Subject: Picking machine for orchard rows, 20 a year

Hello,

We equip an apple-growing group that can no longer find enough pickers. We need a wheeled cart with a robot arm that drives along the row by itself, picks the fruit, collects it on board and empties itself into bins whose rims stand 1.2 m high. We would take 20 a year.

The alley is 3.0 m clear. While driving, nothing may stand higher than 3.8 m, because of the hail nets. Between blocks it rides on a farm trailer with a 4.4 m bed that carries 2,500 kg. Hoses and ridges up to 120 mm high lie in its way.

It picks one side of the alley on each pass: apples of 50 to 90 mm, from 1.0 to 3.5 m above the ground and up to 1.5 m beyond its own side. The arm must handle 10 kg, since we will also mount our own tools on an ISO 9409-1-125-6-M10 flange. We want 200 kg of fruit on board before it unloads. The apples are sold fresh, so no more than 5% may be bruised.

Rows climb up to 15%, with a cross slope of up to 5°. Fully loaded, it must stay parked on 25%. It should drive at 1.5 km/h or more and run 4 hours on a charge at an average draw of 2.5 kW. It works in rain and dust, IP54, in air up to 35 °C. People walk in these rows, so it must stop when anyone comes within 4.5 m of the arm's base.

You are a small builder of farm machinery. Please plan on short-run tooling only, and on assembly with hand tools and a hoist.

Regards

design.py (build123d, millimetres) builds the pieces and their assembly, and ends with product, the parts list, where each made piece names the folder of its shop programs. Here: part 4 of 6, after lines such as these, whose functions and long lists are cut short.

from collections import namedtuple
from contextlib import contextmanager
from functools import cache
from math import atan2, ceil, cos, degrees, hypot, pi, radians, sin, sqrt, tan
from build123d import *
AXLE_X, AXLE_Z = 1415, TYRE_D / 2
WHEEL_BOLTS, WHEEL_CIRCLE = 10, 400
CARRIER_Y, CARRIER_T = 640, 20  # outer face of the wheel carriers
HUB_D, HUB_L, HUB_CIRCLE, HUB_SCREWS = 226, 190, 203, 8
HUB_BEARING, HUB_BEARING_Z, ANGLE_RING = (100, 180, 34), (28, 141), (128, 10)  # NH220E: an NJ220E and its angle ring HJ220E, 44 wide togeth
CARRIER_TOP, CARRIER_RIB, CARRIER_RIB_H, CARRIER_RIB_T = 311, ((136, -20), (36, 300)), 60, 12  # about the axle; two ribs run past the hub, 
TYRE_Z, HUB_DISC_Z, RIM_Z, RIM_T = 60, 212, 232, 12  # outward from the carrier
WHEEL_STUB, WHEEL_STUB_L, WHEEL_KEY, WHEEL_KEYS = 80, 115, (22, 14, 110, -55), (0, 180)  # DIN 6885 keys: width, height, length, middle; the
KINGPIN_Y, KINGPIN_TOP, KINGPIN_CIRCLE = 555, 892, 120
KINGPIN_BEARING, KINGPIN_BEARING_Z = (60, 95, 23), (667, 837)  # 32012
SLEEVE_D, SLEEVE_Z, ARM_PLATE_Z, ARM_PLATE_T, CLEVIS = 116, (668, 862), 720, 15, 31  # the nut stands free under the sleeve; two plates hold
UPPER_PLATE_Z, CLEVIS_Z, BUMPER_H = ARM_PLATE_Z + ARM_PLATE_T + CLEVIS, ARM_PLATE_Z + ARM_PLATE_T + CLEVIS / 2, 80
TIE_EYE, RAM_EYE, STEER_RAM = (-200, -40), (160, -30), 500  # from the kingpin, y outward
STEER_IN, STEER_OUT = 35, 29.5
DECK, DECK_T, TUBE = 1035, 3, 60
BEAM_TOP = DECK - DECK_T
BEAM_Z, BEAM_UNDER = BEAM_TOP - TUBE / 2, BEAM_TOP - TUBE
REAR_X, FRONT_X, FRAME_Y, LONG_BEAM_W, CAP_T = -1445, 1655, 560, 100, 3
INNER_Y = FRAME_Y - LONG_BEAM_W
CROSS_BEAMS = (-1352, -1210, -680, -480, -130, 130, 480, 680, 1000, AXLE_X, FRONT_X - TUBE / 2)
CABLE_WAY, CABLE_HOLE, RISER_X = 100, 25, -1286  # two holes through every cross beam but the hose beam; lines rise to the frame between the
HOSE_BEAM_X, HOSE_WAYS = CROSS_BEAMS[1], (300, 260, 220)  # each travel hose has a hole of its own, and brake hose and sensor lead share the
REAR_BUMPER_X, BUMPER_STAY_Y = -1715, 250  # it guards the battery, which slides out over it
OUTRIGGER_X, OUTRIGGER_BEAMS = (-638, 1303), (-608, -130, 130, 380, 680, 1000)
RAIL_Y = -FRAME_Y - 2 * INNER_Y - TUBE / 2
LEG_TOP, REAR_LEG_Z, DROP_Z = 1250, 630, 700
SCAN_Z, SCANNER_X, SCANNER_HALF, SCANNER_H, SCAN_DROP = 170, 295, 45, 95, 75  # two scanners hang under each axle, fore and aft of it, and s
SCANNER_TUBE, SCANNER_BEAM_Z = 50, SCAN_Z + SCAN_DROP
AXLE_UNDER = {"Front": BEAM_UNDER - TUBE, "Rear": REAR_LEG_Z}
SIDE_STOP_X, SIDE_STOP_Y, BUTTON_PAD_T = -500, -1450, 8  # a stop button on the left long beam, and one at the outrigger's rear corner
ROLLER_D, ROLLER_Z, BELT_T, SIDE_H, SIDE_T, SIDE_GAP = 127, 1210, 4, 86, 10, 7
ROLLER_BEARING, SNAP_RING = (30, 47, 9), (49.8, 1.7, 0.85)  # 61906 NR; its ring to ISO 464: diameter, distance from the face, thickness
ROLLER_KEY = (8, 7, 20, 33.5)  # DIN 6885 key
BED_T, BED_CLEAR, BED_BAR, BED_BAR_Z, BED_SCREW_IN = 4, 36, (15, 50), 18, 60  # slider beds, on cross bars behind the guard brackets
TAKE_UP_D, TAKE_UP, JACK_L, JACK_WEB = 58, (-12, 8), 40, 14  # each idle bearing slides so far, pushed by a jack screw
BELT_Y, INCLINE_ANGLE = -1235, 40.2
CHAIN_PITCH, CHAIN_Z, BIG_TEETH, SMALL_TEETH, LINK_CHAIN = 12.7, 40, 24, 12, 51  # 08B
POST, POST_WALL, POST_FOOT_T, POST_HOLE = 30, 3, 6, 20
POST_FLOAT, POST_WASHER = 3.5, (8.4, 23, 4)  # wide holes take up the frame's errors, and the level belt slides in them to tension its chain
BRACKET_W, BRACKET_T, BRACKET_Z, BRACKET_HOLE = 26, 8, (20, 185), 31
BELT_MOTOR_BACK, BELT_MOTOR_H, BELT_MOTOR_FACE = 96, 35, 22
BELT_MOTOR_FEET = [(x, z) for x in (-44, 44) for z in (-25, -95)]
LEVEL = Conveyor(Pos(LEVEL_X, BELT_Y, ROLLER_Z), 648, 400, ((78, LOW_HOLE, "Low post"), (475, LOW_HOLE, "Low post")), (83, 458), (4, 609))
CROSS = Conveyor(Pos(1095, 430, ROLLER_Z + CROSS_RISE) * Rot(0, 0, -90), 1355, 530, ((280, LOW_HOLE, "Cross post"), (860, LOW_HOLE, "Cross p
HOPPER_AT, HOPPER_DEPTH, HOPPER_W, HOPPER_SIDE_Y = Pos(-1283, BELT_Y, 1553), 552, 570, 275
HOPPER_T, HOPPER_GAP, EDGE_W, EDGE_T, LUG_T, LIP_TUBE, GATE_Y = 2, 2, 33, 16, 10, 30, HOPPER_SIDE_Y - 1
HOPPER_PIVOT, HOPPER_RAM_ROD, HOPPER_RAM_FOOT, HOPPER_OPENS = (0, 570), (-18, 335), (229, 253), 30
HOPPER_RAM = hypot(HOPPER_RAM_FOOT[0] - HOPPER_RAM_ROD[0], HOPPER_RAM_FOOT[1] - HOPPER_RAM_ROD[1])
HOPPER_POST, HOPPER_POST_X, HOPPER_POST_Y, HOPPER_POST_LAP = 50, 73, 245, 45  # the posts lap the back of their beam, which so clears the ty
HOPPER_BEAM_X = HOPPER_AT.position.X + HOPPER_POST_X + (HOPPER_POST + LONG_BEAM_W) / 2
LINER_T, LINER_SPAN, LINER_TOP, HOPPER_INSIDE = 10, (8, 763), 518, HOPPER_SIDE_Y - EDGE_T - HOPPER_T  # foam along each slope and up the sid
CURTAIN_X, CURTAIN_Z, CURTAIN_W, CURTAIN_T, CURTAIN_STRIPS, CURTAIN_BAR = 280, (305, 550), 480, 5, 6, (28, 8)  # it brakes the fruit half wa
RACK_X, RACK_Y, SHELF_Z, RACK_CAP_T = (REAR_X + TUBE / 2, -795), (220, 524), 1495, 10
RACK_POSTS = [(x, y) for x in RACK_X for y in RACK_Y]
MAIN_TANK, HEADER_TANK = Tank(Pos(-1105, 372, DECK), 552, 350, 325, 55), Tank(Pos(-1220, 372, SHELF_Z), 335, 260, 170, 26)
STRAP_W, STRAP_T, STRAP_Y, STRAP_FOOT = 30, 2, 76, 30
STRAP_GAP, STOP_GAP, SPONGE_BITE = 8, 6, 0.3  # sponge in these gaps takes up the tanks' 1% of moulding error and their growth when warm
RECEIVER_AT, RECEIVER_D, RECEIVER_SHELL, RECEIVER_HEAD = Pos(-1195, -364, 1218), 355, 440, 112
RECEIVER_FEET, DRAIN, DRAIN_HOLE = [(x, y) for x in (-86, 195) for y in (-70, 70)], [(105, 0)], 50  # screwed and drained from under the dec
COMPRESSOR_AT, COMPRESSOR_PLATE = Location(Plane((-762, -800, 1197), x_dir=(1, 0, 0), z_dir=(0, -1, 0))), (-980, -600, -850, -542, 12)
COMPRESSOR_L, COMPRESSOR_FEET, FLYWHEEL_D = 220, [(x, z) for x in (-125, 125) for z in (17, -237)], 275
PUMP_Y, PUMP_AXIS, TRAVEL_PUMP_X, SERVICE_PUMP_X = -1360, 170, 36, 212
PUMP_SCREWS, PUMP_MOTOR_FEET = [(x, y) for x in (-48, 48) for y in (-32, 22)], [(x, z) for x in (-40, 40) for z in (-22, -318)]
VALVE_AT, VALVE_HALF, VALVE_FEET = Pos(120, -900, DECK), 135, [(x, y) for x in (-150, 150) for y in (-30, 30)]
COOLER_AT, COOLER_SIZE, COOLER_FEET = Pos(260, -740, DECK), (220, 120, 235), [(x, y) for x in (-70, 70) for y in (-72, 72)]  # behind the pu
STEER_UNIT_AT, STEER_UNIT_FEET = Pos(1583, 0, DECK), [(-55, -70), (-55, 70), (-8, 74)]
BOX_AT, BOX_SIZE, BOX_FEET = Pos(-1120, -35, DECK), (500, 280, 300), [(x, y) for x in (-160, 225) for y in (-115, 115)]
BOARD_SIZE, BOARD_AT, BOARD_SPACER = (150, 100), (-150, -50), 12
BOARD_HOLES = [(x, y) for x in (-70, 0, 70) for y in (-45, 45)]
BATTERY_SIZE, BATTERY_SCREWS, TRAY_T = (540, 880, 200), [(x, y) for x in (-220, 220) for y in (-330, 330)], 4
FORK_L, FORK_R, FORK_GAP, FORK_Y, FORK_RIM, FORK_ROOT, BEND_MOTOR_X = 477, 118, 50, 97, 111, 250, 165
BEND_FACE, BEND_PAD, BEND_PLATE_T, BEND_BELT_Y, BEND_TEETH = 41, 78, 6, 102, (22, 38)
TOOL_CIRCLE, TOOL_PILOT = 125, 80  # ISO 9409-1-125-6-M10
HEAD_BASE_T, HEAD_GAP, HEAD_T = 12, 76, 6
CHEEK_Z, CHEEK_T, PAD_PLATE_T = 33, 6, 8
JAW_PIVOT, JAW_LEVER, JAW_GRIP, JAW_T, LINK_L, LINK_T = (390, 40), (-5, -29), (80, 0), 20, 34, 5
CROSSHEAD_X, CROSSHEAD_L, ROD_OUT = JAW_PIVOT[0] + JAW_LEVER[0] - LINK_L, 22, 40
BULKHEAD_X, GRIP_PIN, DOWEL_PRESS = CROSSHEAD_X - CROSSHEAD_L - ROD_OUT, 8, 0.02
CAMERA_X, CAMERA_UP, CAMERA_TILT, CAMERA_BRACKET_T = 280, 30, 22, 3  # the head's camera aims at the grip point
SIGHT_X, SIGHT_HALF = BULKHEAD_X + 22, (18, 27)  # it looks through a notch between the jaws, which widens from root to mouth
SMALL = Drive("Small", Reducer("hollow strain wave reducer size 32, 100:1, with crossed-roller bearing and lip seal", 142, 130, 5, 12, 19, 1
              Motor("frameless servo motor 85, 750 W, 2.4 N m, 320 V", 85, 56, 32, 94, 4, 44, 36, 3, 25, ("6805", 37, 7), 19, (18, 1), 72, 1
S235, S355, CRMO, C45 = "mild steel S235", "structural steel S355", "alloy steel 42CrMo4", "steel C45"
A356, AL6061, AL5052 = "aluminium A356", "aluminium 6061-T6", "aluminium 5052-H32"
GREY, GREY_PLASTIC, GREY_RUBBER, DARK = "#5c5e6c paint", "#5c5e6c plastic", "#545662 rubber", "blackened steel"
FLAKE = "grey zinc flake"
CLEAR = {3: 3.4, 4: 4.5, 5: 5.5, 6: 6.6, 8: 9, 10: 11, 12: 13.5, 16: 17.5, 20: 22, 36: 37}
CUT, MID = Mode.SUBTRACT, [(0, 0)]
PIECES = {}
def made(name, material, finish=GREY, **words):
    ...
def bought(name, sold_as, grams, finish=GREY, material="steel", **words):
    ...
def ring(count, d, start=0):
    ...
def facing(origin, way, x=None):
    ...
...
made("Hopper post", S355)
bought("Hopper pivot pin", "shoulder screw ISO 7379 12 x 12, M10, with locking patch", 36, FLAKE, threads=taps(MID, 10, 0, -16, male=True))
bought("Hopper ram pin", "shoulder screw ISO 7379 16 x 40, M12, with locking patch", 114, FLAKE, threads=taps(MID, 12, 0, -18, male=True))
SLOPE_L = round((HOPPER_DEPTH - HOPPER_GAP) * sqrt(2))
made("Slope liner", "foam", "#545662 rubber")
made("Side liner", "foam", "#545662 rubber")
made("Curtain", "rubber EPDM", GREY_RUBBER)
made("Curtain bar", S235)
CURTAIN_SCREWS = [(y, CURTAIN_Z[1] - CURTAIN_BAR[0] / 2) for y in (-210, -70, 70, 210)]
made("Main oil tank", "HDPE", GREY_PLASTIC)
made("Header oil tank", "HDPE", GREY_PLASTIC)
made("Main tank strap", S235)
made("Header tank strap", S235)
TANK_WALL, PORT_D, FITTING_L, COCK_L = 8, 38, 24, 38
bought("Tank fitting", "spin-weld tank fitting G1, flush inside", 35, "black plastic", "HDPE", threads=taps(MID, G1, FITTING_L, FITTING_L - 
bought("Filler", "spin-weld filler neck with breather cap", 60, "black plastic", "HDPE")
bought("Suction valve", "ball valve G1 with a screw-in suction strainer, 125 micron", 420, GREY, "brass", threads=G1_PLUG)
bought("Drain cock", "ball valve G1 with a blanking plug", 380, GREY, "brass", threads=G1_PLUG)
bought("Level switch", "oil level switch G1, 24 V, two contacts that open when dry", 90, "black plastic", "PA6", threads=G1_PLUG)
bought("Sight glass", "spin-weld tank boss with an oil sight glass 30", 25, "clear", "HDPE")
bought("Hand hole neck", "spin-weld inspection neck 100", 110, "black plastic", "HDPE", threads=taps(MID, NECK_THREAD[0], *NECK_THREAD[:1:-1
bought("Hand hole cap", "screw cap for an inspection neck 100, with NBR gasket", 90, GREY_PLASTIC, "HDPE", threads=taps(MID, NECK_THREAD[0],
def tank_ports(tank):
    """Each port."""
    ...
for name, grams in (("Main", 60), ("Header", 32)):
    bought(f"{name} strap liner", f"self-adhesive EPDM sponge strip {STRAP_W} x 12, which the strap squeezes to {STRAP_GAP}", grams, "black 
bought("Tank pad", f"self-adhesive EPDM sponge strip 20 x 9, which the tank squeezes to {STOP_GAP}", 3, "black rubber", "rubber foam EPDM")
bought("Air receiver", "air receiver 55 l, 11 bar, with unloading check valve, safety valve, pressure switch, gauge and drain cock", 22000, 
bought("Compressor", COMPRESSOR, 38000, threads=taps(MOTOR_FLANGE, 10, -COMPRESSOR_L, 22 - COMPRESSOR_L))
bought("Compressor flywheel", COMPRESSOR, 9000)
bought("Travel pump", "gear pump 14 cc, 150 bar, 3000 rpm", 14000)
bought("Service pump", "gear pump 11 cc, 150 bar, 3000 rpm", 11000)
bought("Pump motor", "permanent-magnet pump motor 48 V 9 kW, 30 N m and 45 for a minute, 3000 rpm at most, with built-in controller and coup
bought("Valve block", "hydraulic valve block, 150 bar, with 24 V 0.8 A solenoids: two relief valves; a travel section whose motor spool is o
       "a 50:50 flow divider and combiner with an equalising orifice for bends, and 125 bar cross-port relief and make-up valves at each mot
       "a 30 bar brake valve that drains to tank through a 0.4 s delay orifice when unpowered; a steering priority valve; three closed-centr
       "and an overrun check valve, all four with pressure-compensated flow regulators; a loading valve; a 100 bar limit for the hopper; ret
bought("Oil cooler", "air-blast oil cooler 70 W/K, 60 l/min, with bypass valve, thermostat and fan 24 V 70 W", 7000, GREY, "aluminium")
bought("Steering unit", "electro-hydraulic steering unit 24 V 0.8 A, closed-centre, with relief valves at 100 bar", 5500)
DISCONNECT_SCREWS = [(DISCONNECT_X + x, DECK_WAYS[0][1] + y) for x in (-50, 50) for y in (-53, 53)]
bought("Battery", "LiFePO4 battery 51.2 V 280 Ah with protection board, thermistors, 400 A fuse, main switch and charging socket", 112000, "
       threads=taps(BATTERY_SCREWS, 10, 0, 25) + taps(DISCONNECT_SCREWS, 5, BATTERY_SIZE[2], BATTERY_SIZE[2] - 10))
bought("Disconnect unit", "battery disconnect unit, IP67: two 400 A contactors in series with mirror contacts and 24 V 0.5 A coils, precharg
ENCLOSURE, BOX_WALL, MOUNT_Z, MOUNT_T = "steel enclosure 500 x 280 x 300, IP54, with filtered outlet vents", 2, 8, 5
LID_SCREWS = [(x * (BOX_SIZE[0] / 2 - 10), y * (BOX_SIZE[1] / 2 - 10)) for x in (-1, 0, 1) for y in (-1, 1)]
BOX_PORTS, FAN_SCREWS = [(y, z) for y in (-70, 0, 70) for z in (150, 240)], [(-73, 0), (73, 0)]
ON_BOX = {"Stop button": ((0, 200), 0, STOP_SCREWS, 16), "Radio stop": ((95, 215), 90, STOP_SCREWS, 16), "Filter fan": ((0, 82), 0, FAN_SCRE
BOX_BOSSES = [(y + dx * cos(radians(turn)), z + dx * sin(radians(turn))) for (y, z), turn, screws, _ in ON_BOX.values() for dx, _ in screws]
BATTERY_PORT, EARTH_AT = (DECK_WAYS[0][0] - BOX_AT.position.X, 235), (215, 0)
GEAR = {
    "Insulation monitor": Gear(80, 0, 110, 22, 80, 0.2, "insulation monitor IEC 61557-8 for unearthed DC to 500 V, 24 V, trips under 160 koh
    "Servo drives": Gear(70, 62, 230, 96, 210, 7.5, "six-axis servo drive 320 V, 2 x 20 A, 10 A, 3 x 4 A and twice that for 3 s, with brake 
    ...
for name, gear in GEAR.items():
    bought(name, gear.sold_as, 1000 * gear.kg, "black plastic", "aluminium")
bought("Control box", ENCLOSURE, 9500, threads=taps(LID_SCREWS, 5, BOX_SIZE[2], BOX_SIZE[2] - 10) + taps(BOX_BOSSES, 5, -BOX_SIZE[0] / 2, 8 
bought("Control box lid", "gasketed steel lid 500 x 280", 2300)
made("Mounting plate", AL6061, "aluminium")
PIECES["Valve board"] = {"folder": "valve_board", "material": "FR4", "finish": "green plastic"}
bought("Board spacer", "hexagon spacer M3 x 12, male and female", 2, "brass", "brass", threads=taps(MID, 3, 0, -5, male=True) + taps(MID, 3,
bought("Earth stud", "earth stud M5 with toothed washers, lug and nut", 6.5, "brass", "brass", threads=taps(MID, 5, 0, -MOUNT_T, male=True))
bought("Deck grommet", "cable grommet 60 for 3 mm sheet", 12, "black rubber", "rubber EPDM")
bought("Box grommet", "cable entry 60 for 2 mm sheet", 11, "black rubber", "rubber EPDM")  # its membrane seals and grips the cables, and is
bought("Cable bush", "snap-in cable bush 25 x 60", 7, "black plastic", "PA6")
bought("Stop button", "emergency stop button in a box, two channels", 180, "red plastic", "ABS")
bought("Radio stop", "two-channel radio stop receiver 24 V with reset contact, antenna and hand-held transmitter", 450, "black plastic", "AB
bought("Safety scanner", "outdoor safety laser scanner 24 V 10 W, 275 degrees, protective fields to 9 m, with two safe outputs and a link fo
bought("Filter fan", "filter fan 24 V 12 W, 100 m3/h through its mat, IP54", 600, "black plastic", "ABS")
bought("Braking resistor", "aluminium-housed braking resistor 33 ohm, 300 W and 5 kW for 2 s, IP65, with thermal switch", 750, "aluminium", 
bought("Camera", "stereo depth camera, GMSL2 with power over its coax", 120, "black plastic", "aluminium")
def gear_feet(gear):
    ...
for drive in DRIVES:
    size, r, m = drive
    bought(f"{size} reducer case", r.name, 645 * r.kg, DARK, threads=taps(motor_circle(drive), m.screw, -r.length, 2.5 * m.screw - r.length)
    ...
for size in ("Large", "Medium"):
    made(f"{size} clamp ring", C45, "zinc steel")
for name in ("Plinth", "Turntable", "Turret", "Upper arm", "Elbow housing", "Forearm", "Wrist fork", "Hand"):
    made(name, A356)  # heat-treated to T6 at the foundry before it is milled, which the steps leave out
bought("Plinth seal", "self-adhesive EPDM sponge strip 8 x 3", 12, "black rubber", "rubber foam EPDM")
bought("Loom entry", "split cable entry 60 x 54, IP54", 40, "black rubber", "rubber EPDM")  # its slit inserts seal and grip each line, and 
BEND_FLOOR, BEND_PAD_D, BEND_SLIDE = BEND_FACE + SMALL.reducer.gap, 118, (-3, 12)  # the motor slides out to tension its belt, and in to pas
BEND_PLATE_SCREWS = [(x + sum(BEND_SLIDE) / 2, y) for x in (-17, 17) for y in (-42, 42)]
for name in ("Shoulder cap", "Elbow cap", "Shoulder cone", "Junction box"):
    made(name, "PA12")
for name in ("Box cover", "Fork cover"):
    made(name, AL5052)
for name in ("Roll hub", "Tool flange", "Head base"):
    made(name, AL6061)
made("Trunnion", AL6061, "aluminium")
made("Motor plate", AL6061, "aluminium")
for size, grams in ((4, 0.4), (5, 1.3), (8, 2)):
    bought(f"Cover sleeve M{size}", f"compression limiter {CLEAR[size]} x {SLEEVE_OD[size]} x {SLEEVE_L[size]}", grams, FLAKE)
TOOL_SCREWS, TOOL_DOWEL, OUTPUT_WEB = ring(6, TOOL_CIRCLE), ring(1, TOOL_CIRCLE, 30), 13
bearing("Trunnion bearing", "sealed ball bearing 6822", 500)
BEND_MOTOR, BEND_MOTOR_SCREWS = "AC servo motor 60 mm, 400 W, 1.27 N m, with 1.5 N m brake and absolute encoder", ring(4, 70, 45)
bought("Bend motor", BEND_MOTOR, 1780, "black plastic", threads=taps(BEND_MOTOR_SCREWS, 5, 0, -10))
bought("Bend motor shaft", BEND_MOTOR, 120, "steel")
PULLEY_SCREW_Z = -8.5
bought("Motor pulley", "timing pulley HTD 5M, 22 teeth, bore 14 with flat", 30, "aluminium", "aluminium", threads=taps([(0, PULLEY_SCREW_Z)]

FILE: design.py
PIECES["Pulley screw with thread lock"] = {"bought": "ISO4026 M3x8"}
bought("Reducer pulley", "timing pulley HTD 5M, 38 teeth, flange mounted", 105, "aluminium", "aluminium")
bought("Bend belt", "toothed belt HTD 775-5M-9", 28, "black rubber", "rubber")


def pulley_radius(teeth):
    return round(teeth * 5 / (2 * pi) - 0.57, 1)


@cache
def make_bend_motor():
    with BuildPart() as motor:
        block(-30, 30, -30, 30, -108, 0, 5)
        rods(MID, 56, -138, -108)
        rods(MID, 50, 0, 3)
        drill(BEND_MOTOR_SCREWS, 5, -10, 0)
        shaft_room(14)
    return motor.part


@cache
def make_motor_plate():  # slotted to tension the belt
    with BuildPart() as plate:
        rods(MID, BEND_PAD_D + 2 * BEND_SLIDE[0] - 1, 0, BEND_PLATE_T)
        drill(MID, 50.3, 0, BEND_PLATE_T)
        drill(BEND_MOTOR_SCREWS, CLEAR[5], 0, BEND_PLATE_T)
        for x, y in BEND_PLATE_SCREWS:
            slot(BEND_SLIDE[1] - BEND_SLIDE[0] + 6, 6, 0, BEND_PLATE_T, Plane((x - sum(BEND_SLIDE) / 2, y, 0)), CUT)
    return plate.part


@cache
def make_pulley(teeth):
    # The belt runs about z = 0; its teeth and the pulley's are left off
    r, m, low = pulley_radius(teeth), SMALL.motor, BEND_FACE + SMALL.reducer.length - BEND_BELT_Y
    with BuildPart() as pulley:
        spin([(0, low), (r - 2, low), (r - 2, -6), (r + 3, -6), (r + 3, -5), (r, -5), (r, 5), (r + 3, 5), (r + 3, 6), (0, 6)])
        if teeth == BEND_TEETH[0]:
            flatted(14.03, low, 6, CUT)
            drill([(0, PULLEY_SCREW_Z)], 3, 0, r, Plane.YZ)
        else:
            rods(MID, m.journal, low - 4, low)
            drill(ring(6, m.hub_circle), CLEAR[3], low, 6)
            drill(ring(6, m.hub_circle), 6, low + 6, 6)
    return pulley.part


@cache
def make_bend_belt():
    small, big = map(pulley_radius, BEND_TEETH)
    with BuildPart() as belt:
        extrude(loop(small + 2.2, big + 2.2, FORK_L - BEND_MOTOR_X), 4.5, both=True)
        extrude(loop(small, big, FORK_L - BEND_MOTOR_X), 4.5, both=True, mode=CUT)
    return belt.part


# ================================================================ picking head: x runs out from the tool flange, z is up

for name in ("Head plate", "Head web", "Bulkhead", "Jaw", "Jaw cheek", "Pad plate", "Crosshead", "Grip link"):
    made(name, AL6061)
GRIP_CYLINDER, CYLINDER_SCREWS, HEAD_HALF, BULKHEAD_T, HEAD_FITTING_X = "air cylinder ISO 15552, bore 40, stroke 16, 6 bar, with position sensor", oblong(-19, 19, -19, 19), 32, 10, 105
bought("Grip cylinder", GRIP_CYLINDER, 660, GREY, "aluminium", threads=taps(CYLINDER_SCREWS, 6, 0, -16))
ROD_THREAD, ROD_PITCH = (32.5, 56.5), 1.25  # ISO 15552, bore 40: M12 x 1.25, 24 long, 30 from the face when the rod is in
bought("Grip ram", GRIP_CYLINDER, 220, "chrome", threads=taps(MID, 12, *ROD_THREAD[::-1], male=True, pitch=ROD_PITCH))
PIECES["Rod nut"] = {"bought": "ISO4035 M12x1.25", "finish": FLAKE}
bought("Grip valve", "5/2 solenoid air valve 24 V 2 W with pressure regulator", 190, "black plastic", "aluminium")
bought("Jaw pad", "silicone cup pad 46 with M5 stud", 16, "black rubber", "silicone", threads=taps(MID, 5, 0, -7, male=True))
bought("Jaw spacer", "acetal spacer 8.2 x 14 x 4.9", 1, "black plastic", "acetal (POM)")
bought("Link pin", "shoulder screw ISO 7379 6 x 6, M5, with locking patch", 5, FLAKE, threads=taps(MID, 5, 0, -9.5, male=True))
PIECES["Jaw pin"], PIECES["Tool dowel"] = {"bought": "ISO2338 8x90", "finish": "stainless steel"}, {"bought": "ISO2338 10x24"}
JAW_FACE, PAD_HALF, JAW_PIN_L = -10, 24, 90
made("Camera bracket", S235)
bought("Head camera", "close-range stereo depth camera, base 18, 70 to 500 mm, GMSL2 with power over its coax", 70, "black plastic", "aluminium")
bought("Head grommet", "sealing plug 32 with three holes of 4", 14, "black rubber", "rubber EPDM")
bought("Camera grommet", "cable grommet 13 for 6 mm plate", 1, "black rubber", "rubber EPDM")
HEAD_BORE, HEAD_LINES, HEAD_PORT_D = 32, ring(3, 10, 90), 13
CAMERA_BRACKET_SCREWS, CAMERA_BRACKET_FOOT = [(CAMERA_X - 22, y) for y in (-20, 20)], (CAMERA_X, CAMERA_BRACKET_T / 2)
CAMERA_WAY = (sin(radians(CAMERA_TILT)), cos(radians(CAMERA_TILT)))
CAMERA_LINE = [(CAMERA_X - 34, CAMERA_BRACKET_T / 2), CAMERA_BRACKET_FOOT, tuple(c + (CAMERA_UP + 15) * w for c, w in zip(CAMERA_BRACKET_FOOT, CAMERA_WAY))]
CAMERA_FACE = facing((CAMERA_X + CAMERA_UP * CAMERA_WAY[0], 0, CAMERA_BRACKET_T / 2 + CAMERA_UP * CAMERA_WAY[1]), (CAMERA_WAY[1], 0, -CAMERA_WAY[0])).offset(CAMERA_BRACKET_T / 2)


@cache
def make_camera_bracket():
    with BuildPart() as bracket:
        fold(CAMERA_LINE, CAMERA_BRACKET_T, 3, -41, 41)
        drill(CAMERA_BRACKET_SCREWS, CLEAR[5], 0, CAMERA_BRACKET_T)
        drill(HEAD_CAMERA_SCREWS, 5, -CAMERA_BRACKET_T, 0, CAMERA_FACE)
        drill(MID, 11, -CAMERA_BRACKET_T, 0, CAMERA_FACE)
    return bracket.part


@cache
def make_head_grommet():
    r = HEAD_BORE / 2 + 1.3
    with BuildPart() as grommet:
        spin([(0, 0), (r - 2, 0), (r, 3), (r, HEAD_BASE_T), (r + 3, HEAD_BASE_T), (r + 3, HEAD_BASE_T + 2), (0, HEAD_BASE_T + 2)])
        drill(HEAD_LINES, 4, 0, HEAD_BASE_T + 2)
    return grommet.part


@cache
def make_head_base():
    pilot, r = TOOL_PILOT / 2 - 0.03, TOOL_CIRCLE / 2 + 13
    with BuildPart() as base:
        spin([(HEAD_BORE / 2, -4), (pilot - 0.5, -4), (pilot, -3.5), (pilot, 0), (r, 0), (r, HEAD_BASE_T - 1), (r - 1, HEAD_BASE_T), (HEAD_BORE / 2, HEAD_BASE_T)])
        drill(TOOL_SCREWS, CLEAR[10], 0, HEAD_BASE_T)
        drill(TOOL_DOWEL, 10.1, 0, HEAD_BASE_T)
    return base.part


@cache
def make_head_plate():
    x, y = JAW_PIVOT
    half = [(HEAD_BASE_T, HEAD_HALF + 4), (x - 90, HEAD_HALF + 4, 30), (x - 25, y + 13, 12), (x + 13, y + 13, 12), (x + 13, SIGHT_HALF[1], 6), (SIGHT_X, SIGHT_HALF[0], 8)]
    with BuildPart() as plate:
        prism([(c[0], -c[1], *c[2:]) for c in half] + half[::-1], 0, HEAD_T)
        drill([(x, y), (x, -y)], GRIP_PIN - DOWEL_PRESS, 0, HEAD_T)
        drill([(HEAD_FITTING_X + dx, 0) for dx, _ in CAMERA_SCREWS] + CAMERA_BRACKET_SCREWS, 5, 0, HEAD_T)
        drill([(HEAD_FITTING_X + dx, 0) for dx in (-20, 0, 20)], HEAD_PORT_D, 0, HEAD_T)
    return plate.part


@cache
def make_head_web():
    with BuildPart() as web:
        block(HEAD_BASE_T, BULKHEAD_X, -HEAD_GAP / 2, HEAD_GAP / 2, 0, 4)
    return web.part


@cache
def make_bulkhead():
    with BuildPart() as bulkhead:
        block(-HEAD_HALF, HEAD_HALF, -HEAD_GAP / 2, HEAD_GAP / 2, 0, BULKHEAD_T)
        drill(MID, 35.3, 0, BULKHEAD_T)
        drill(CYLINDER_SCREWS, CLEAR[6], 0, BULKHEAD_T)
    return bulkhead.part


@cache
def make_grip_cylinder():
    with BuildPart() as cylinder:
        block(-27, 27, -27, 27, -28, 0, 6)
        rods(MID, 46, -92, -28)
        rods(CYLINDER_SCREWS, 8, -92, -28)
        block(-27, 27, -27, 27, -121, -92, 6)
        rods(MID, 34.9, 0, 20)
        drill(MID, 40, -72, -40)
        drill(MID, 16.06, -40, 20)
        drill(CYLINDER_SCREWS, 6, -16, 0)
    return cylinder.part


@cache
def make_grip_ram():
    shoulder, end = ROD_THREAD
    with BuildPart() as ram:
        spin([(0, -69.5), (19.97, -69.5), (19.97, -53.5), (8, -53.5), (8, shoulder), (6, shoulder), (6, end), (0, end)])
    return ram.part


@cache
def make_crosshead():
    y = JAW_PIVOT[1] + JAW_LEVER[1]
    with BuildPart() as crosshead:
        prism([(-CROSSHEAD_L, -12, 2), (0, -y - 10, 6), (9, -y - 10, 5), (9, y + 10, 5), (0, y + 10, 6), (-CROSSHEAD_L, 12, 2)], 0, JAW_T)
        drill([(0, y), (0, -y)], 5, 0, JAW_T)
        drill([(0, JAW_T / 2)], 12, -CROSSHEAD_L, -1, Plane.YZ)
    return crosshead.part


@cache
def make_grip_link():
    with BuildPart() as link:
        extrude(loop(8, 8, LINK_L), LINK_T, dir=(0, 0, 1))
        drill([(0, 0), (LINK_L, 0)], 6, 0, LINK_T)
    return link.part


@cache
def make_jaw(lever):
    """The middle plate of a jaw, with its lever, or one of its two cheeks."""
    (x, y), back, tip, t = JAW_LEVER, JAW_FACE + PAD_PLATE_T, JAW_GRIP[0] + PAD_HALF, JAW_T if lever else CHEEK_T
    heel = [(x - 8, y - 8, 7), (x + 8, y - 8, 7), (16, back, 10)] if lever else [(-13, -12, 11), (14, -12, 6), (26, back, 10)]
    with BuildPart() as jaw:
        prism([(-13, 13, 12), *heel, (tip, back), (tip, back + 8, 4), (50, 13, 40)], 0, t)
        drill(MID, GRIP_PIN + 0.1, 0, t)
        if lever:
            drill([JAW_LEVER], 5, 0, t)
    return jaw.part


@cache
def make_pad_plate():
    with BuildPart() as plate:
        block(-PAD_HALF, PAD_HALF, -CHEEK_Z, CHEEK_Z, 0, PAD_PLATE_T, 3)
        drill(MID, 5, 0, PAD_PLATE_T)
    return plate.part


@cache
def make_jaw_pad():
    with BuildPart() as pad:
        spin([(0, -7), (2.5, -7), (2.5, 0), (16, 0), (23, 8), (21, 10), (10, 6), (0, 5)])
    return pad.part


@cache
def make_grip_valve():
    with BuildPart() as valve:
        block(-59, 59, -8, 8, 0, 4, 3)
        block(-42, 14, -14, 14, 0, 22, 2)
        block(16, 42, -11, 11, 0, 26, 3)
        drill(CAMERA_SCREWS, CLEAR[5], 0, 4)
    return valve.part


# ================================================================ places, bodies, joins and order of assembly

AT, BODIES, JOINS, JOINTS, LOOPS, COUPLES, MOTORS, STEPS = {}, {"frame": []}, [], [], [], [], [], [[]]
UP, DOWN, FRONT, BACK, FAR, NEAR = (Vector(*v) for v in ((0, 0, 1), (0, 0, -1), (1, 0, 0), (-1, 0, 0), (0, 1, 0), (0, -1, 0)))
FLIP, ALONG_X, ALONG_Y, SIDEWAYS = Rot(180, 0, 0), Plane.YZ.location, Plane.ZX.location, Plane.XZ.location
SCREWS, STANDARDS = {}, {"Cap": "ISO4762", "Button": "ISO7380", "Sunk": "ISO10642"}
BUMPERS = {"front": Pos(FRONT_X + TUBE, 0, CLEVIS_Z) * ALONG_X, "rear": Location(facing((REAR_BUMPER_X - TUBE, 0, REAR_LEG_Z + TUBE - BUMPER_H / 2), (-1, 0, 0)))}  # their faces


def axis_of(at):
    return Plane(at).z_dir


def rounded(vector):
    return [round(v, 5) + 0.0 for v in vector]


def copies(name, places, body="frame"):
    names = []
    for at in places if isinstance(places, list) else [places]:
        AT.setdefault(name, []).append(at)
        names.append(f"{name}-{len(AT[name])}")
    BODIES.setdefault(body, []).extend(names)
    return names


def step(names, way=None, travel=200, **words):
    STEPS[-1].append({"put": list(names), **({"from": rounded(way), "travel": travel} if way else {}), **words})
    return names


def join(kind, names, others):
    JOINS.extend([a, b, kind] for a in names for b in others)


def fit(name, places, way=None, body="frame", travel=200, weld=(), press=(), glue=(), **words):
    """Puts copies of a piece in their places in one step, and joins each to the copies named."""
    names = step(copies(name, places, body), way, travel, **words)
    for kind, others in (("weld", weld), ("press", press), ("glue", glue)):
        join(kind, names, others)
    return names


def unit(at, way, *parts, travel=200, **words):
    """Puts the parts of one bought unit, given as (name, body), in one step."""
    return step([copies(name, at, body)[0] for name, body in parts], way, travel, **words)


@contextmanager
def aside(name, way=None, travel=400, **words):
    STEPS.append([])
    yield
    steps = STEPS.pop()
    STEPS[-1].append({"group": name, "steps": steps})
    step([f"@{name}"], way, travel, **words)


def screws(d, length, at, points, z, body="frame", kind="Cap", singly=False, room=2, lock="thread lock"):
    """Screws whose heads bear at z of that frame; singly where they come in from the side."""
    name = f"{kind} screw M{d}x{length} with {lock}"
    SCREWS[name], PIECES[name] = (kind, d, length), {"bought": f"{STANDARDS[kind]} M{d}x{length}", "finish": FLAKE}
    for some in ([point] for point in points) if singly else [points]:
        fit(name, [at * Pos(x, y, z) for x, y in some], axis_of(at), body, length + room)


PIECES["Deck nut"] = {"bought": "ISO7040 M8", "finish": FLAKE}


def bolt_down(points, foot, level=DECK, sheet=DECK_T):
    screws(8, max(16, 5 * ceil((foot + sheet + 10.5) / 5)), Location(), points, level + foot)
    for x, y in points:
        fit("Deck nut", Pos(x, y, level - sheet) * FLIP, DOWN, travel=75)


def hinge(name, on, moves, at, span=None, kind="hinge", axis=None, **words):
    JOINTS.append({"name": name, "type": kind, "on": on, "moves": moves, "at": rounded(at.position), "axis": rounded(axis or axis_of(at)), **({"range": list(span)} if span else {}), **words})


def close_loop(first, second, at):  # the pins of a loop turn freely: their ranges only bound what the loop lets them do
    LOOPS.append({"between": [first, second], "at": rounded(at.position), "axis": rounded(axis_of(at))})


def driven(joint, by, rated, peak, speed, brake=False):
    MOTORS.append({"joint": joint, "by": by, "rated": rated, "peak": peak, "speed": speed, "brake": brake})


def roll_on(name, at, way, inner, outer, travel=60):
    """A bearing; inner and outer are (body, the copy that the ring is pressed to, if it is there yet)."""
    rings = unit(at, way, (f"{name} inner ring", inner[0]), (f"{name} outer ring", outer[0]), travel=travel)
    for race, (_, seat) in zip(rings, (inner, outer)):
        join("press", [race], seat)
    return rings


def conveyor_posts(conveyor):
    """Each post's foot on the deck, with y toward its gusset, and the face that its screw draws to the side plate."""
    for x, z, name in conveyor.posts:
        for side in (1, -1):
            out = Plane(conveyor.at).y_dir * side
            spot = (conveyor.at * Pos(x, side * (conveyor.width / 2 + 5 + SIDE_GAP + SIDE_T + POST / 2), z)).position
            brace = BACK if conveyor is CROSS else out
            yield name, Location(Plane((spot.X, spot.Y, DECK), x_dir=brace.cross(UP), z_dir=UP)), Location(Plane(spot - out * (POST / 2), z_dir=out))


def tank_port(tank, name):
    """The mouth of a port's fitting."""
    return tank.at * tank_ports(tank)[name].plane.offset(FITTING_L).location


def tank_stops(tank):
    return [tank.at * Rot(0, 0, angle) * Pos(0, -tank.width / 2 - STOP_GAP, 0) * SIDEWAYS for angle in (0, 180)]

def weld_frame():
    longs = fit("Long beam", [Pos(REAR_X + CAP_T, side * (FRAME_Y - LONG_BEAM_W / 2), BEAM_Z) * ALONG_X for side in (-1, 1)])
    cross = [fit("Hose beam" if x == HOSE_BEAM_X else "Cross beam", Pos(x, -INNER_Y, BEAM_Z) * ALONG_Y, UP, weld=longs)[0] for x in CROSS_BEAMS]
    outer = fit("Cross beam", [Pos(x, RAIL_Y + TUBE / 2, BEAM_Z) * ALONG_Y for x in OUTRIGGER_BEAMS], UP, weld=longs[:1])
    rail = fit("Outrigger rail", Pos(OUTRIGGER_X[0] + CAP_T, RAIL_Y, BEAM_Z) * ALONG_X, NEAR, weld=outer)
    stub = fit("Outrigger stub", Pos(OUTRIGGER_BEAMS[-1] + TUBE / 2, -1010, BEAM_Z) * ALONG_X, UP, weld=outer[-1:])
    for x, way in ((REAR_X, BACK), (FRONT_X - CAP_T, FRONT)):
        for beam, side in zip(longs, (-1, 1)):
            fit("Beam cap", Pos(x, side * (FRAME_Y - LONG_BEAM_W / 2), BEAM_Z) * ALONG_X, way, weld=[beam])
    for x, way in ((OUTRIGGER_X[0], BACK), (OUTRIGGER_X[1] - CAP_T, FRONT)):
        fit("Tube cap", Pos(x, RAIL_Y, BEAM_Z) * ALONG_X, way, weld=rail)
    for foot, beams in zip(PLINTH_FEET, (cross[6:8], cross[4:6], cross[2:4], outer[1:3])):
        fit("Plinth pad", foot * Pos(0, 0, BEAM_TOP - PAD_T), UP, weld=beams)
    post_x, tip = HOPPER_AT.position.X + HOPPER_POST_X, -FRAME_Y - TUBES["Hopper beam"][3]
    beam = fit("Hopper beam", Pos(HOPPER_BEAM_X, tip, BEAM_Z) * ALONG_Y, NEAR, weld=longs[:1])
    fit("Beam cap", Pos(HOPPER_BEAM_X, tip, BEAM_Z) * SIDEWAYS, NEAR, weld=beam)
    hopper_posts = fit("Hopper post", [Pos(post_x, BELT_Y + side * HOPPER_POST_Y, BEAM_TOP - HOPPER_POST_LAP) for side in (-1, 1)], BACK, weld=beam)
    front_axle = fit("Axle beam", Pos(AXLE_X, -FRAME_Y, BEAM_UNDER - TUBE / 2) * ALONG_Y, DOWN, weld=longs)
    rear_legs = []
    for beam, side in zip(longs, (-1, 1)):
        out, y = FAR * side, side * (FRAME_Y + TUBE / 2)
        rear = fit("Rear leg", Pos(-AXLE_X, y, REAR_LEG_Z), out, weld=[beam])
        front = fit("Front leg", Pos(AXLE_X, y, KINGPIN_TOP + CARRIER_T), out, weld=[beam, *front_axle])
        fit("Tube cap", Pos(-AXLE_X, y, LEG_TOP - CAP_T), UP, weld=rear)
        fit("Tube cap", Pos(AXLE_X, y, LEG_TOP - CAP_T), UP, weld=front)
        fit("Leg foot", Pos(AXLE_X, side * KINGPIN_Y, KINGPIN_TOP), DOWN, weld=front + front_axle)
        fit("Leg gusset", Pos(-AXLE_X, side * (FRAME_Y - 5) + 5, BEAM_UNDER) * SIDEWAYS, DOWN, weld=[beam, *rear])
        weld_carrier(-1, side, "frame", rear)
        rear_legs += rear
    rear_axle = fit("Axle beam", Pos(-AXLE_X, -FRAME_Y, REAR_LEG_Z + TUBE / 2) * ALONG_Y, BACK, weld=rear_legs)
    stays = fit("Bumper stay", [Pos(REAR_BUMPER_X, side * BUMPER_STAY_Y, REAR_LEG_Z + TUBE / 2) * ALONG_X for side in (-1, 1)], BACK, weld=rear_axle)
    fit("Battery tray", Pos(-AXLE_X, 0, REAR_LEG_Z + TUBE) * Rot(0, 0, 90), BACK, travel=600, weld=rear_axle + stays)
    start = BUMPERS["rear"] * Pos(TUBE - INNER_Y, 0, -TUBE / 2) * ALONG_X
    guard = fit("Bumper", start, BACK, weld=stays)
    for z, way in ((-CAP_T, -axis_of(start)), (TUBES["Bumper"][3], axis_of(start))):
        fit("Bumper cap", start * Pos(0, 0, z), way, weld=guard)
    drops = fit("Drop post", [Pos(FRONT_X + TUBE / 2, side * (INNER_Y - TUBE / 2), DROP_Z) for side in (-1, 1)], FRONT, weld=cross[-1:])
    for drop, side in zip(drops, (-1, 1)):
        fit("Tube cap", Pos(FRONT_X + TUBE / 2, side * (INNER_Y - TUBE / 2), BEAM_TOP), UP, weld=[drop])
    bumper = fit("Bumper", Pos(FRONT_X + TUBE / 2, TUBE - INNER_Y, CLEVIS_Z) * ALONG_Y, FRONT, weld=drops)
    fit("Ram lug", [RAM_LUG_AT * Pos(0, 0, z) for z in (0, ARM_PLATE_T + CLEVIS)], BACK, travel=100, weld=bumper)
    for end, x, axle in zip(AXLE_UNDER, (AXLE_X, -AXLE_X), (front_axle, rear_axle)):
        post, half = fit(f"{end} scanner post", Pos(x, 0, SCANNER_BEAM_Z + SCANNER_TUBE), DOWN, weld=axle), TUBES["Scanner beam"][3] / 2
        start = Location(facing((x - half, 0, SCANNER_BEAM_Z + SCANNER_TUBE / 2), (1, 0, 0)))
        hanger = fit("Scanner beam", start, DOWN, weld=post)
        for z, way in ((-CAP_T, BACK), (2 * half, FRONT)):
            fit("Scanner beam cap", start * Pos(0, 0, z), way, weld=hanger)
    for at, holder in zip(SIDE_STOPS, (longs[1:], outer[:1])):
        fit("Button pad", at * Pos(0, 0, -BUTTON_PAD_T), axis_of(at), travel=40, weld=holder)
    decks = [fit(name, Pos(0, 0, BEAM_TOP), UP, travel=300, weld=[*rail, *outer, *stub] if name == "Outrigger deck" else longs)[0] for name in DECKS]
    bracket = fit("Compressor bracket", Rot(0, 0, -90), NEAR, weld=decks[:1])
    fit("Compressor plate", Pos(0, 0, DECK), UP, weld=[*bracket, decks[0], decks[3]])
    fit("Saddle", Pos(RECEIVER_AT.position.X, RECEIVER_AT.position.Y, DECK) * Rot(0, 0, -90), UP, weld=decks[:1])
    fit("Tank stop", tank_stops(MAIN_TANK), UP, weld=decks[:1])
    for x, y in RACK_POSTS:
        fit("Rack cap", Pos(x, y, SHELF_Z - 2 - RACK_CAP_T), UP, weld=fit("Rack post", Pos(x, y, DECK), UP, weld=decks[:1]))
    for conveyor in CONVEYORS.values():
        for name, at, top in conveyor_posts(conveyor):
            foot = fit("Post foot", at, UP, weld=[decks[2 if conveyor is CROSS else 3]])
            post = fit(name, Location(Plane(at.position + UP * POST_FOOT_T, x_dir=axis_of(top).cross(UP), z_dir=UP)), UP, weld=foot)
            fit("Post gusset", at * Pos(-3, POST / 2, POST_FOOT_T) * ALONG_X, UP, weld=foot + post)
    return hopper_posts, cross


HOPPER_SLOPE = Pos(HOPPER_GAP, 0, HOPPER_GAP) * Rot(0, -45, 0)  # its inner face


def hopper_layer(at, side, outside, thick):
    return at * Pos(0, side * (outside - thick / 2) + thick / 2, 0) * SIDEWAYS


def hopper_half(at, gate):
    """Gives its slope, then its two sides."""
    body, y = ("gate", GATE_Y) if gate else ("frame", HOPPER_SIDE_Y)
    slope_at = at * HOPPER_SLOPE * Pos(0, 0, -HOPPER_T)
    slope, sides = fit("Hopper slope", slope_at, body=body), []
    fit("Hopper lip", [slope_at * Pos(x, -HOPPER_W / 2, -LIP_TUBE / 2) * ALONG_Y for x in (LIP_TUBE / 2, SLOPE_L - LIP_TUBE / 2)], -axis_of(slope_at), body, weld=slope)
    for side in (1, -1):
        frame = fit("Gate frame" if gate else "Hopper frame", hopper_layer(at, side, y, EDGE_T), UP, body, weld=slope)
        sides += fit("Hopper side", hopper_layer(at, side, y - EDGE_T, HOPPER_T), UP, body, weld=slope + frame)
        if not gate:
            fit("Hopper lug", hopper_layer(at, side, y + LUG_T, LUG_T), UP, body, weld=frame)
    return slope + sides


def line_hopper(at, gate, walls):
    body, y = ("gate", GATE_Y) if gate else ("frame", HOPPER_SIDE_Y)
    fit("Slope liner", at * HOPPER_SLOPE, axis_of(at * HOPPER_SLOPE), body, 60, glue=walls[:1])
    for side, wall in zip((1, -1), walls[1:]):
        fit("Side liner", hopper_layer(at, side, y - EDGE_T - HOPPER_T, LINER_T), Plane(at).y_dir * -side, body, 60, glue=[wall])


def fit_hopper(posts):
    bar = HOPPER_AT * Pos(CURTAIN_X, 0, 0) * ALONG_X
    with aside("hopper", UP, 300):
        walls = hopper_half(HOPPER_AT, False)
        fit("Curtain bar", bar * Pos(0, 0, -CURTAIN_BAR[1]), UP, travel=60, weld=walls[1:])
    join("weld", walls[:1], posts)
    line_hopper(HOPPER_AT, False, walls)
    fit("Curtain", bar, UP, travel=260)
    fit("Post washer", [bar * Pos(x, y, CURTAIN_T) for x, y in CURTAIN_SCREWS], FRONT, travel=10)
    screws(8, 16, bar, CURTAIN_SCREWS, CURTAIN_T + POST_WASHER[2], kind="Button")


def hang_gate():
    pivot, (fx, fz), (rx, rz) = Vector(*HOPPER_PIVOT), HOPPER_RAM_FOOT, HOPPER_RAM_ROD
    with aside("gate", BACK, 300):
        line_hopper(HOPPER_AT * Rot(0, 0, 180), True, hopper_half(HOPPER_AT * Rot(0, 0, 180), True))
    opened = pivot + (Vector(rx, rz) - pivot).rotate(Axis.Z, -HOPPER_OPENS)
    stroke = round((opened - Vector(fx, fz)).length - HOPPER_RAM, 1)
    hinge("gate", "frame", "gate", HOPPER_AT * Pos(pivot.X, 0, pivot.Y), (0, HOPPER_OPENS), axis=FAR)
    for name, side in (("outer", -1), ("inner", 1)):
        pin = lambda x, z, y: HOPPER_AT * Location(facing((x, side * y, z), (0, side, 0)))
        fit("Hopper pivot pin", pin(*HOPPER_PIVOT, GATE_Y), FAR * side, "gate", 35)
        at = HOPPER_AT * Location(facing((fx, side * (HOPPER_SIDE_Y + 20), fz), (0, side, 0), (rx - fx, 0, rz - fz)))
        ram = unit(at, FAR * side, ("Hopper barrel", f"{name} barrel"), ("Hopper ram", f"{name} ram"), travel=60)
        fit("Hopper ram pin", pin(fx, fz, HOPPER_SIDE_Y), FAR * side, travel=65)
        fit("Hopper ram pin", pin(rx, rz, GATE_Y), FAR * side, "gate", 65)
        hinge(f"{name} barrel", "frame", f"{name} barrel", at, (-15, 15))
        hinge(f"{name} hopper ram", f"{name} barrel", f"{name} ram", at, (0, stroke), "slide", Plane(at).x_dir)
        close_loop(f"{name} ram", "gate", at * Pos(HOPPER_RAM, 0, 0))
        driven(f"{name} hopper ram", ram, 3300, 4900, 35, True)  # pull and push at 100 bar; the closed valve holds it, not a brake


def wheel_at(end, side):
    return Location(facing((end * AXLE_X, side * CARRIER_Y, AXLE_Z), (0, side, 0)))


def weld_carrier(end, side, body, holders):
    out, (x0, z0), (x1, z1) = FAR * side, *CARRIER_RIB
    carrier = fit("Wheel carrier", Pos(end * AXLE_X, side * (CARRIER_Y - CARRIER_T / 2) + CARRIER_T / 2, AXLE_Z) * SIDEWAYS, out, body, weld=holders)
    for hand in (1, -1):
        along = Vector(hand * (x1 - x0), 0, z1 - z0)
        rib = Plane((end * AXLE_X + hand * x0, side * CARRIER_Y, AXLE_Z + z0), x_dir=along, z_dir=along.cross(out))
        fit("Carrier rib", rib.offset(-CARRIER_RIB_T / 2).location, out, body, weld=carrier)


def fit_knuckle(name, side):
    body, at = f"{name} knuckle", Pos(AXLE_X, side * KINGPIN_Y, 0)
    plate = lambda z: at * Pos(0, 0, z) if side > 0 else at * Pos(0, 0, z + ARM_PLATE_T) * FLIP
    lower, upper = at * Pos(0, 0, KINGPIN_BEARING_Z[0] + KINGPIN_BEARING[2]) * FLIP, at * Pos(0, 0, KINGPIN_BEARING_Z[1])
    with aside(f"{name} kingpin", DOWN, 300):
        fit("Knuckle bearing cone", upper, DOWN, travel=230, press=fit("Vertical shaft", at))
    screws(12, 35, at * FLIP, ring(8, KINGPIN_CIRCLE, 22.5), 16 - KINGPIN_TOP)
    with aside(body, DOWN, 300):
        sleeve = fit("Knuckle sleeve", at, body=body)
        webs = fit("Steering arm", plate(ARM_PLATE_Z), DOWN, body, weld=sleeve) + fit("Steering arm", plate(UPPER_PLATE_Z), UP, body, weld=sleeve)
        weld_carrier(1, side, body, webs)
        for seat in (lower, upper):
            fit("Knuckle bearing cup", seat, axis_of(seat), body, 60, press=sleeve)
    fit("Knuckle bearing cone", lower, DOWN, travel=60)
    fit("Knuckle nut", at * Pos(0, 0, KINGPIN_BEARING_Z[0] - 14), DOWN, travel=40)
    hinge(f"{name} steer", "frame", body, at * Pos(0, 0, ARM_PLATE_Z), (-STEER_OUT, STEER_IN) if side > 0 else (-STEER_IN, STEER_OUT))


def fit_steering():
    ends = [Pos(AXLE_X + TIE_EYE[0], side * TIE_Y, CLEVIS_Z) for side in (1, -1)]
    with aside("tie rod", BACK, 200):
        rod = fit("Tie rod", Pos(AXLE_X + TIE_EYE[0], 0, CLEVIS_Z - TIE_T / 2) * Rot(0, 0, 90), body="tie rod")
        fit("Tie rod bush", [end * Pos(0, 0, -STEERING_RAM.width / 2) for end in ends], UP, "tie rod", 40, press=rod)
    at = RAM_LUG_AT * Pos(0, 0, CLEVIS_Z - ARM_PLATE_Z) * Rot(0, 0, 90)
    ram = unit(at, None, ("Steering barrel", "steering barrel"), ("Steering ram", "steering ram"), path=[[-64, 0, 0], [0, -100, 0], [0, 0, -100]])
    eye = at * Pos(STEER_RAM, 0, 0)
    for place, body in ((ends[0], "left knuckle"), (ends[1], "right knuckle"), (eye, "left knuckle"), (at, "frame")):
        under = place * Pos(0, 0, ARM_PLATE_Z - CLEVIS_Z)
        fit("Steering pin", under * Pos(0, 0, 1), UP, body, 90)
        fit("Steering nut", under * FLIP, DOWN, body, 30)
    stroke = [round((Vector(*RAM_EYE).rotate(Axis.Z, a) - Vector(RAM_EYE[0], RAM_EYE[1] - STEER_RAM)).length - STEER_RAM, 1) for a in (-STEER_OUT, STEER_IN)]
    hinge("tie rod", "left knuckle", "tie rod", ends[0], (-45, 45))
    hinge("steering barrel", "frame", "steering barrel", at, (-10, 10))
    hinge("steer", "steering barrel", "steering ram", at, stroke, "slide", FAR)
    close_loop("tie rod", "right knuckle", ends[1])
    close_loop("steering ram", "left knuckle", eye)
    driven("steer", ram, 13000, 19500, 45, True)  # pull and push at 100 bar; the closed valve holds it, not a brake


def fit_wheel(name, end, side):
    at, out, rear, bolts = wheel_at(end, side), FAR * side, end < 0, ring(WHEEL_BOLTS, WHEEL_CIRCLE)
    on, body = "frame" if rear else f"{name.split()[1]} knuckle", f"{name} wheel"
    with aside(f"{name} hub", out, 130):
        housing = fit("Hub housing", at, body=on)
        outer = roll_on("Hub bearing", at * Pos(0, 0, HUB_BEARING_Z[1]), out, (body, []), (on, housing), 80)
        fit("Hub seal", at * Pos(0, 0, HUB_L - 12), out, on, 30, press=housing)
        with aside(f"{name} shaft", out, 320):
            shaft = fit("Drive wheel shaft" if rear else "Front wheel shaft", at, body=body)
            disc = fit("Hub disc", at * Pos(0, 0, HUB_DISC_Z), out, body, weld=shaft)
            fit("Wheel bolt", [at * Pos(x, y, HUB_DISC_Z) * FLIP for x, y in bolts], -out, body, 75, press=disc)
        join("press", outer[:1], shaft)  # a tube backs the inner ring through the open housing
        fit("Angle ring", at * Pos(0, 0, HUB_SPACER_Z[1]), -out, body, 270, press=shaft)
        for part, z in (("Hub spacer", HUB_SPACER_Z[0]), ("Angle ring", HUB_SPACER_Z[0] - ANGLE_RING[1])):
            fit(part, at * Pos(0, 0, z), -out, body, 270)
        roll_on("Hub bearing", at * Pos(0, 0, HUB_BEARING_Z[0]), -out, (body, []), (on, housing), 190)
        fit("Hub nut", at * Pos(0, 0, HUB_BEARING_Z[0] - 18), -out, body, 150)
        for floor in (at * keyway(WHEEL_STUB, WHEEL_KEY, angle).location for angle in WHEEL_KEYS * rear):
            fit("Wheel key", floor, axis_of(floor), body, 20, press=shaft)
    if rear:
        rotor = f"{name} motor"
        gears = unit(at, -out, ("Wheel reducer case", on), ("Wheel reducer carrier", body), ("Wheel reducer sun", rotor), travel=130)
        screws(12, 55, at * FLIP, ring(HUB_SCREWS, HUB_CIRCLE, 22.5), CARRIER_T + 15, singly=True)
        motor = unit(at * Pos(0, 0, WHEEL_MOTOR_Z), -out, ("Travel motor", on), ("Travel motor shaft", rotor), travel=70)
        screws(10, 30, at * FLIP, MOTOR_FLANGE, 14 - WHEEL_MOTOR_Z, singly=True)
    else:
        fit("Hub cover", at * FLIP * Pos(0, 0, CARRIER_T), -out, on, 40)
        screws(12, 45, at * FLIP, ring(HUB_SCREWS, HUB_CIRCLE, 22.5), CARRIER_T + 5, on)
    tyre, _ = unit(at, None, ("Tyre", body), ("Rim", body), path=[rounded(out * 250), [1100 * end, 0, 0]])
    fit("Wheel nut", [at * Pos(x, y, RIM_Z + RIM_T) * Rot(0, 0, 30) for x, y in bolts], out, body, 50)
    hinge(body, on, body, at, axis=FAR)
    if rear:
        hinge(rotor, on, rotor, at, axis=FAR)
        COUPLES.append({"follows": rotor, "drive": body, "ratio": WHEEL_RATIO, "between": [gears[2], gears[1]], "unit": True})
        driven(body, motor, 2000, 2500, 65, True)
    return [body, tyre]


def fit_tank(name, tank, level, sheet):
    for k, at in enumerate(tank_stops(tank), len(AT["Tank stop"]) - 1):
        fit("Tank pad", at, -axis_of(at), travel=20, glue=[f"Tank stop-{k}"])
    with aside(name, UP, 500):
        shell = fit(f"{name} oil tank", tank.at)
        for plane, fitting, insert in tank_ports(tank).values():
            fit(fitting, tank.at * plane.location, plane.z_dir, travel=40, weld=shell)
            if insert and insert != "Drain cock":
                fit(insert, tank.at * plane.offset(0 if insert == "Hand hole cap" else FITTING_L).location, plane.z_dir, travel=140)
    for y in (-STRAP_Y, STRAP_Y):
        with aside(f"{name} strap {y}", UP, 500):
            fit(f"{name} strap liner", tank.at * Pos(0, y, 0), FAR, travel=40, glue=fit(f"{name} tank strap", tank.at * Pos(0, y, 0)))
    bolt_down(on_deck(tank.at, strap_feet(tank)), STRAP_T, level, sheet)


RESISTOR_AT = Pos(HOSE_BEAM_X + TUBE / 2, 0, BEAM_Z) * ALONG_X
BATTERY_AT = Pos(-AXLE_X, 0, REAR_LEG_Z + TUBE + TRAY_T)


def on_box(name):
    (y, z), turn, _, _ = ON_BOX[name]
    return BOX_AT * Location(facing((-BOX_SIZE[0] / 2, y, z), (-1, 0, 0))) * Rot(0, 0, -turn)


def fit_equipment(beams):
    for x, beam in zip(CROSS_BEAMS, beams):
        for y in [side * y for y in HOSE_WAYS for side in (1, -1)] if x == HOSE_BEAM_X else [CABLE_WAY] * (x > DECK_WAYS[1][0]):
            join("snap", fit("Cable bush", Pos(x + TUBE / 2, y, BEAM_Z) * ALONG_X * FLIP, path=[[TUBE + 8, 0, 0], [0, 0, -TUBE]]), [beam])
    fit("Braking resistor", RESISTOR_AT, FRONT, travel=150)
    screws(5, 10, RESISTOR_AT, RESISTOR_SCREWS, 4)
    fit("Deck grommet", [Pos(x, y, BEAM_TOP) for x, y in DECK_WAYS], UP, travel=20)
    fit("Air receiver", RECEIVER_AT, UP, travel=400)
    screws(10, 20, RECEIVER_AT * FLIP, RECEIVER_FEET, RECEIVER_AT.position.Z - BEAM_TOP, room=TUBE + 20)
    fit_tank("Main", MAIN_TANK, DECK, DECK_T)
    fit("Drain cock", tank_port(MAIN_TANK, "drain"), DOWN, travel=70)
    with aside("shelf", UP):
        fit("Tank stop", tank_stops(HEADER_TANK), UP, weld=fit("Shelf", SHELF_AT))
    screws(8, 16, Location(), RACK_POSTS, SHELF_Z, kind="Button")
    fit_tank("Header", HEADER_TANK, SHELF_Z, 2)
    with aside("compressor", UP, 700):
        unit(COMPRESSOR_AT, None, ("Compressor", "frame"), ("Compressor flywheel", "crank"))
        motor = unit(COMPRESSOR_AT * Pos(0, 0, -COMPRESSOR_L), FAR, ("Compressor motor", "frame"), ("Compressor motor shaft", "crank"), travel=60)
        screws(10, 30, COMPRESSOR_AT * FLIP, MOTOR_FLANGE, COMPRESSOR_L + 14)
    screws(10, 20, Location(), on_deck(COMPRESSOR_AT, COMPRESSOR_FEET), DECK + COMPRESSOR_PLATE[4] + 10)
    hinge("compressor", "frame", "crank", COMPRESSOR_AT)
    driven("compressor", motor, 14, 18, 5400)
    for name, x in (("Travel pump", TRAVEL_PUMP_X), ("Service pump", SERVICE_PUMP_X)):
        fit("Pump motor", pump_at(x), UP, travel=300)
        bolt_down(on_deck(pump_at(x), PUMP_MOTOR_FEET), 12)
        fit(name, pump_at(x), NEAR)
        screws(8, 45, pump_at(x), PUMP_SCREWS, 30)
    fit("Valve block", VALVE_AT, UP, travel=250)
    bolt_down(DECK_BOLTS["valves"], 8)
    fit("Oil cooler", COOLER_AT, UP, travel=300)
    bolt_down(DECK_BOLTS["cooler"], 8)
    fit("Steering unit", STEER_UNIT_AT, UP)
    bolt_down(DECK_BOLTS["steering"], 8)
    with aside("control box", UP, 500):
        fit("Control box", BOX_AT)
        fit("Box grommet", [BOX_AT * Pos(BOX_SIZE[0] / 2 - BOX_WALL, y, z) * ALONG_X for y, z in BOX_PORTS], FRONT, travel=20)
        fit("Box grommet", BOX_AT * Pos(BATTERY_PORT[0], BOX_SIZE[1] / 2 - BOX_WALL, BATTERY_PORT[1]) * ALONG_Y, FAR, travel=20)
    inside = BOX_AT * Pos(0, 0, MOUNT_Z + MOUNT_T)
    fit("Mounting plate", BOX_AT * Pos(0, 0, MOUNT_Z), UP, travel=320)
    bolt_down(DECK_BOLTS["box"], MOUNT_Z + MOUNT_T)
    fit("Earth stud", inside * Pos(*EARTH_AT, 0), UP, travel=10)
    board = inside * Pos(*BOARD_AT, 0)
    fit("Board spacer", [board * Pos(x, y, 0) for x, y in BOARD_HOLES], UP, travel=10)
    fit("Valve board", board * Pos(0, 0, BOARD_SPACER), UP, travel=300)
    screws(3, 6, board, BOARD_HOLES, BOARD_SPACER + 1.6)
    for name, gear in GEAR.items():
        fit(name, inside * Pos(gear.x, gear.y, 0), UP, travel=300)
        screws(5, 10, inside * Pos(gear.x, gear.y, 0), gear_feet(gear), 4)
    fit("Control box lid", BOX_AT * Pos(0, 0, BOX_SIZE[2]), UP, travel=60)
    screws(5, 10, BOX_AT, LID_SCREWS, BOX_SIZE[2] + BOX_WALL, kind="Button")
    fittings = [(name, on_box(name), holes) for name, (_, _, holes, _) in ON_BOX.items()]
    fittings += [(name, face * Pos(y, 0, 0), holes) for face in BUMPERS.values() for name, (y, holes) in ON_BUMPER.items()]
    fittings += [("Stop button", at, STOP_SCREWS) for at in SIDE_STOPS]
    fittings += [("Safety scanner", Pos(end * AXLE_X + side * SCANNER_X, 0, SCANNER_BEAM_Z) * FLIP, SCANNER_SCREWS) for end in (1, -1) for side in (1, -1)]
    for name, at, holes in fittings:
        fit(name, at, axis_of(at), travel=100)
        screws(5, 10, at, holes, 4, lock="nylon patch")  # liquid thread lock would crack the buttons' ABS
    with aside("battery", BACK, 700):
        fit("Battery", BATTERY_AT)
        fit("Disconnect unit", BATTERY_AT * Pos(0, 0, BATTERY_SIZE[2]), UP, travel=80)
        screws(5, 10, BATTERY_AT, DISCONNECT_SCREWS, BATTERY_SIZE[2] + 4, lock="nylon patch")
    screws(10, 20, Pos(-AXLE_X, 0, REAR_LEG_Z + TUBE) * FLIP, BATTERY_SCREWS, 0)


def fit_conveyor(name, conveyor, drive_ends):
    """drive_ends: the sides of the first roller that carry a sprocket. Gives the sprockets."""
    at, length, width, low = conveyor.at, conveyor.length, conveyor.width, name.lower()
    across_belt, wide = Plane(at).y_dir, "Wide " if width > 400 else ""
    half, bodies, sprockets = width / 2 + 5, (f"{low} drive roller", f"{low} idle roller"), {}
    face = half + SIDE_GAP + SIDE_T
    end_at = lambda x, side: at * Location(facing((x, side * half, 0), (0, side, 0)))
    plate_at = lambda side: at * Pos(0, side * (face - SIDE_T / 2) + SIDE_T / 2, 0) * SIDEWAYS
    with aside(f"{low} conveyor", path=[[0, 45, 0], [0, 0, 400]] if conveyor is CROSS else [[0, 0, 1300]]):
        plates, tubes, ends = {-1: fit(f"{name} side plate", plate_at(-1))}, [], {}
        for x, body in zip((0, length), bodies):
            with aside(body, across_belt, 80):
                tubes += fit(f"{wide}roller tube".capitalize(), at * Pos(x, ROLLER_FLANGE[1] - half, 0) * ALONG_Y, body=body)
                for side in (1, -1):
                    ends[x, side] = fit("Roller drive end" if x == 0 and side in drive_ends else "Roller end", end_at(x, side), across_belt * side, body, 30, weld=tubes[-1:])
        with aside(f"{low} bed", across_belt, 60):
            bars = [at * Pos(x, -half - SIDE_GAP, ROLLER_D / 2 - BED_T - BED_BAR[1] / 2) * ALONG_Y for x in bed_bars(conveyor)]
            fit(f"{name} bed", at * Pos(0, 0, ROLLER_D / 2 - BED_T))
            fit(f"{wide}bed bar".capitalize(), bars, -axis_of(at), travel=20)
            screws(4, 12, at, bed_screws(conveyor), ROLLER_D / 2, kind="Sunk")
        plates[1] = fit(f"{name} side plate", plate_at(1), across_belt, travel=80)
        for side in (1, -1):
            screws(6, 25, at * Location(facing((0, side * face, BED_BAR_Z), (0, side, 0))), [(x, 0) for x in bed_bars(conveyor)], 0, kind="Sunk")
        for (x, side), end in ends.items():
            body, place, out, clip, seat = bodies[x > 0], end_at(x, side), across_belt * side, ROLLER_SHOULDER + ROLLER_BEARING[2], plates[side]
            if x:  # the jack screws stretch the belt by 0.3%, to about 1000 N a run, and set its track
                seat = fit("Take-up bush", place * Pos(0, 0, SIDE_GAP), out, travel=40)
                jack = at * Location(facing((x, side * (face - SIDE_T / 2), 0), (-1, 0, 0), (0, 0, 1)))
                with aside(f"{low} jack {side + 1}", path=[rounded(axis_of(jack) * (TAKE_UP_D / -2 - JACK_X + 1)), rounded(out * 30)]):
                    fit("Jack screw", jack * Pos(0, 0, TAKE_UP_D / 2 + JACK_L))
                    fit("Jack nut", jack * Pos(0, 0, -JACK_X), -axis_of(jack), travel=35)
            roll_on("Roller bearing", place * Pos(0, 0, ROLLER_SHOULDER), out, (body, end), ("frame", seat))
            if x == 0 and side in drive_ends:
                fit("Roller key", place * keyway(ROLLER_BEARING[0], ROLLER_KEY).location, Plane(place).x_dir, body, 10, press=end)
                sprockets[side], = fit("Roller sprocket", place * Pos(0, 0, CHAIN_Z), out, body, 45)
                clip += SPROCKET_L
            fit("Circlip", place * Pos(0, 0, clip + 0.05), out, body, 12)
        belt = fit(f"{name} belt", at, in_place="wound")  # laid round the rollers and closed by its lacing pin
        for side in (1, -1):
            out, outward = across_belt * side, at * Location(facing((0, side * face, BRACKET_HOLE), (0, side, 0)))
            if conveyor is LEVEL and side > 0:
                fit("Transfer plate", at * Pos(sum(conveyor.brackets) / 2, face, 0) * Rot(0, 0, 90), out, travel=60)
                screws(6, 10, outward, [(x, 0) for x in conveyor.brackets], 2, kind="Button")
                continue
            with aside(f"{low} guard {side + 1}", out, 120):
                guard = fit(f"{name} guard", at * Pos(sum(conveyor.guard) / 2, side * face, 0) * Rot(0, 0, 90 * side))
                fit("Guard bracket", [at * Pos(x, side * (face + BRACKET_T / 2) + BRACKET_T / 2, 0) * SIDEWAYS for x in conveyor.brackets], out, travel=40, weld=guard)
            screws(6, 16, outward, [(x, 0) for x in conveyor.brackets], BRACKET_T, kind="Button")
    for _, _, top in conveyor_posts(conveyor):
        fit("Post washer", top * Pos(0, 0, POST), axis_of(top), travel=10)
        screws(8, 45, top, MID, POST + POST_WASHER[2], kind="Button")
    for x, body, joint in zip((0, length), bodies, (low, f"{low} idler")):
        hinge(joint, "frame", body, at * Pos(x, 0, 0), axis=across_belt)
    COUPLES.append({"follows": f"{low} idler", "drive": low, "between": tubes[::-1], "belt": belt[0]})
    return sprockets


def fit_belt_motor(low, conveyor):
    at, body = belt_motor_at(conveyor), f"{low} motor"
    with aside(body, UP, 150):
        motor = unit(at, None, ("Belt motor", "frame"), ("Belt motor shaft", body))
        sprocket = fit("Motor sprocket", at * Pos(0, 0, BELT_MOTOR_FACE), axis_of(at), body, 40)
        fit("Sprocket screw with thread lock", at * Pos(6.4 + 10, 0, BELT_MOTOR_FACE + SPROCKET_SCREW_Z) * ALONG_X, Plane(at).x_dir, body, 15)
    bolt_down(on_deck(at, BELT_MOTOR_FEET), 8)
    hinge(body, "frame", body, at)
    driven(low, motor, 40, 46, 170)
    return sprocket[0]
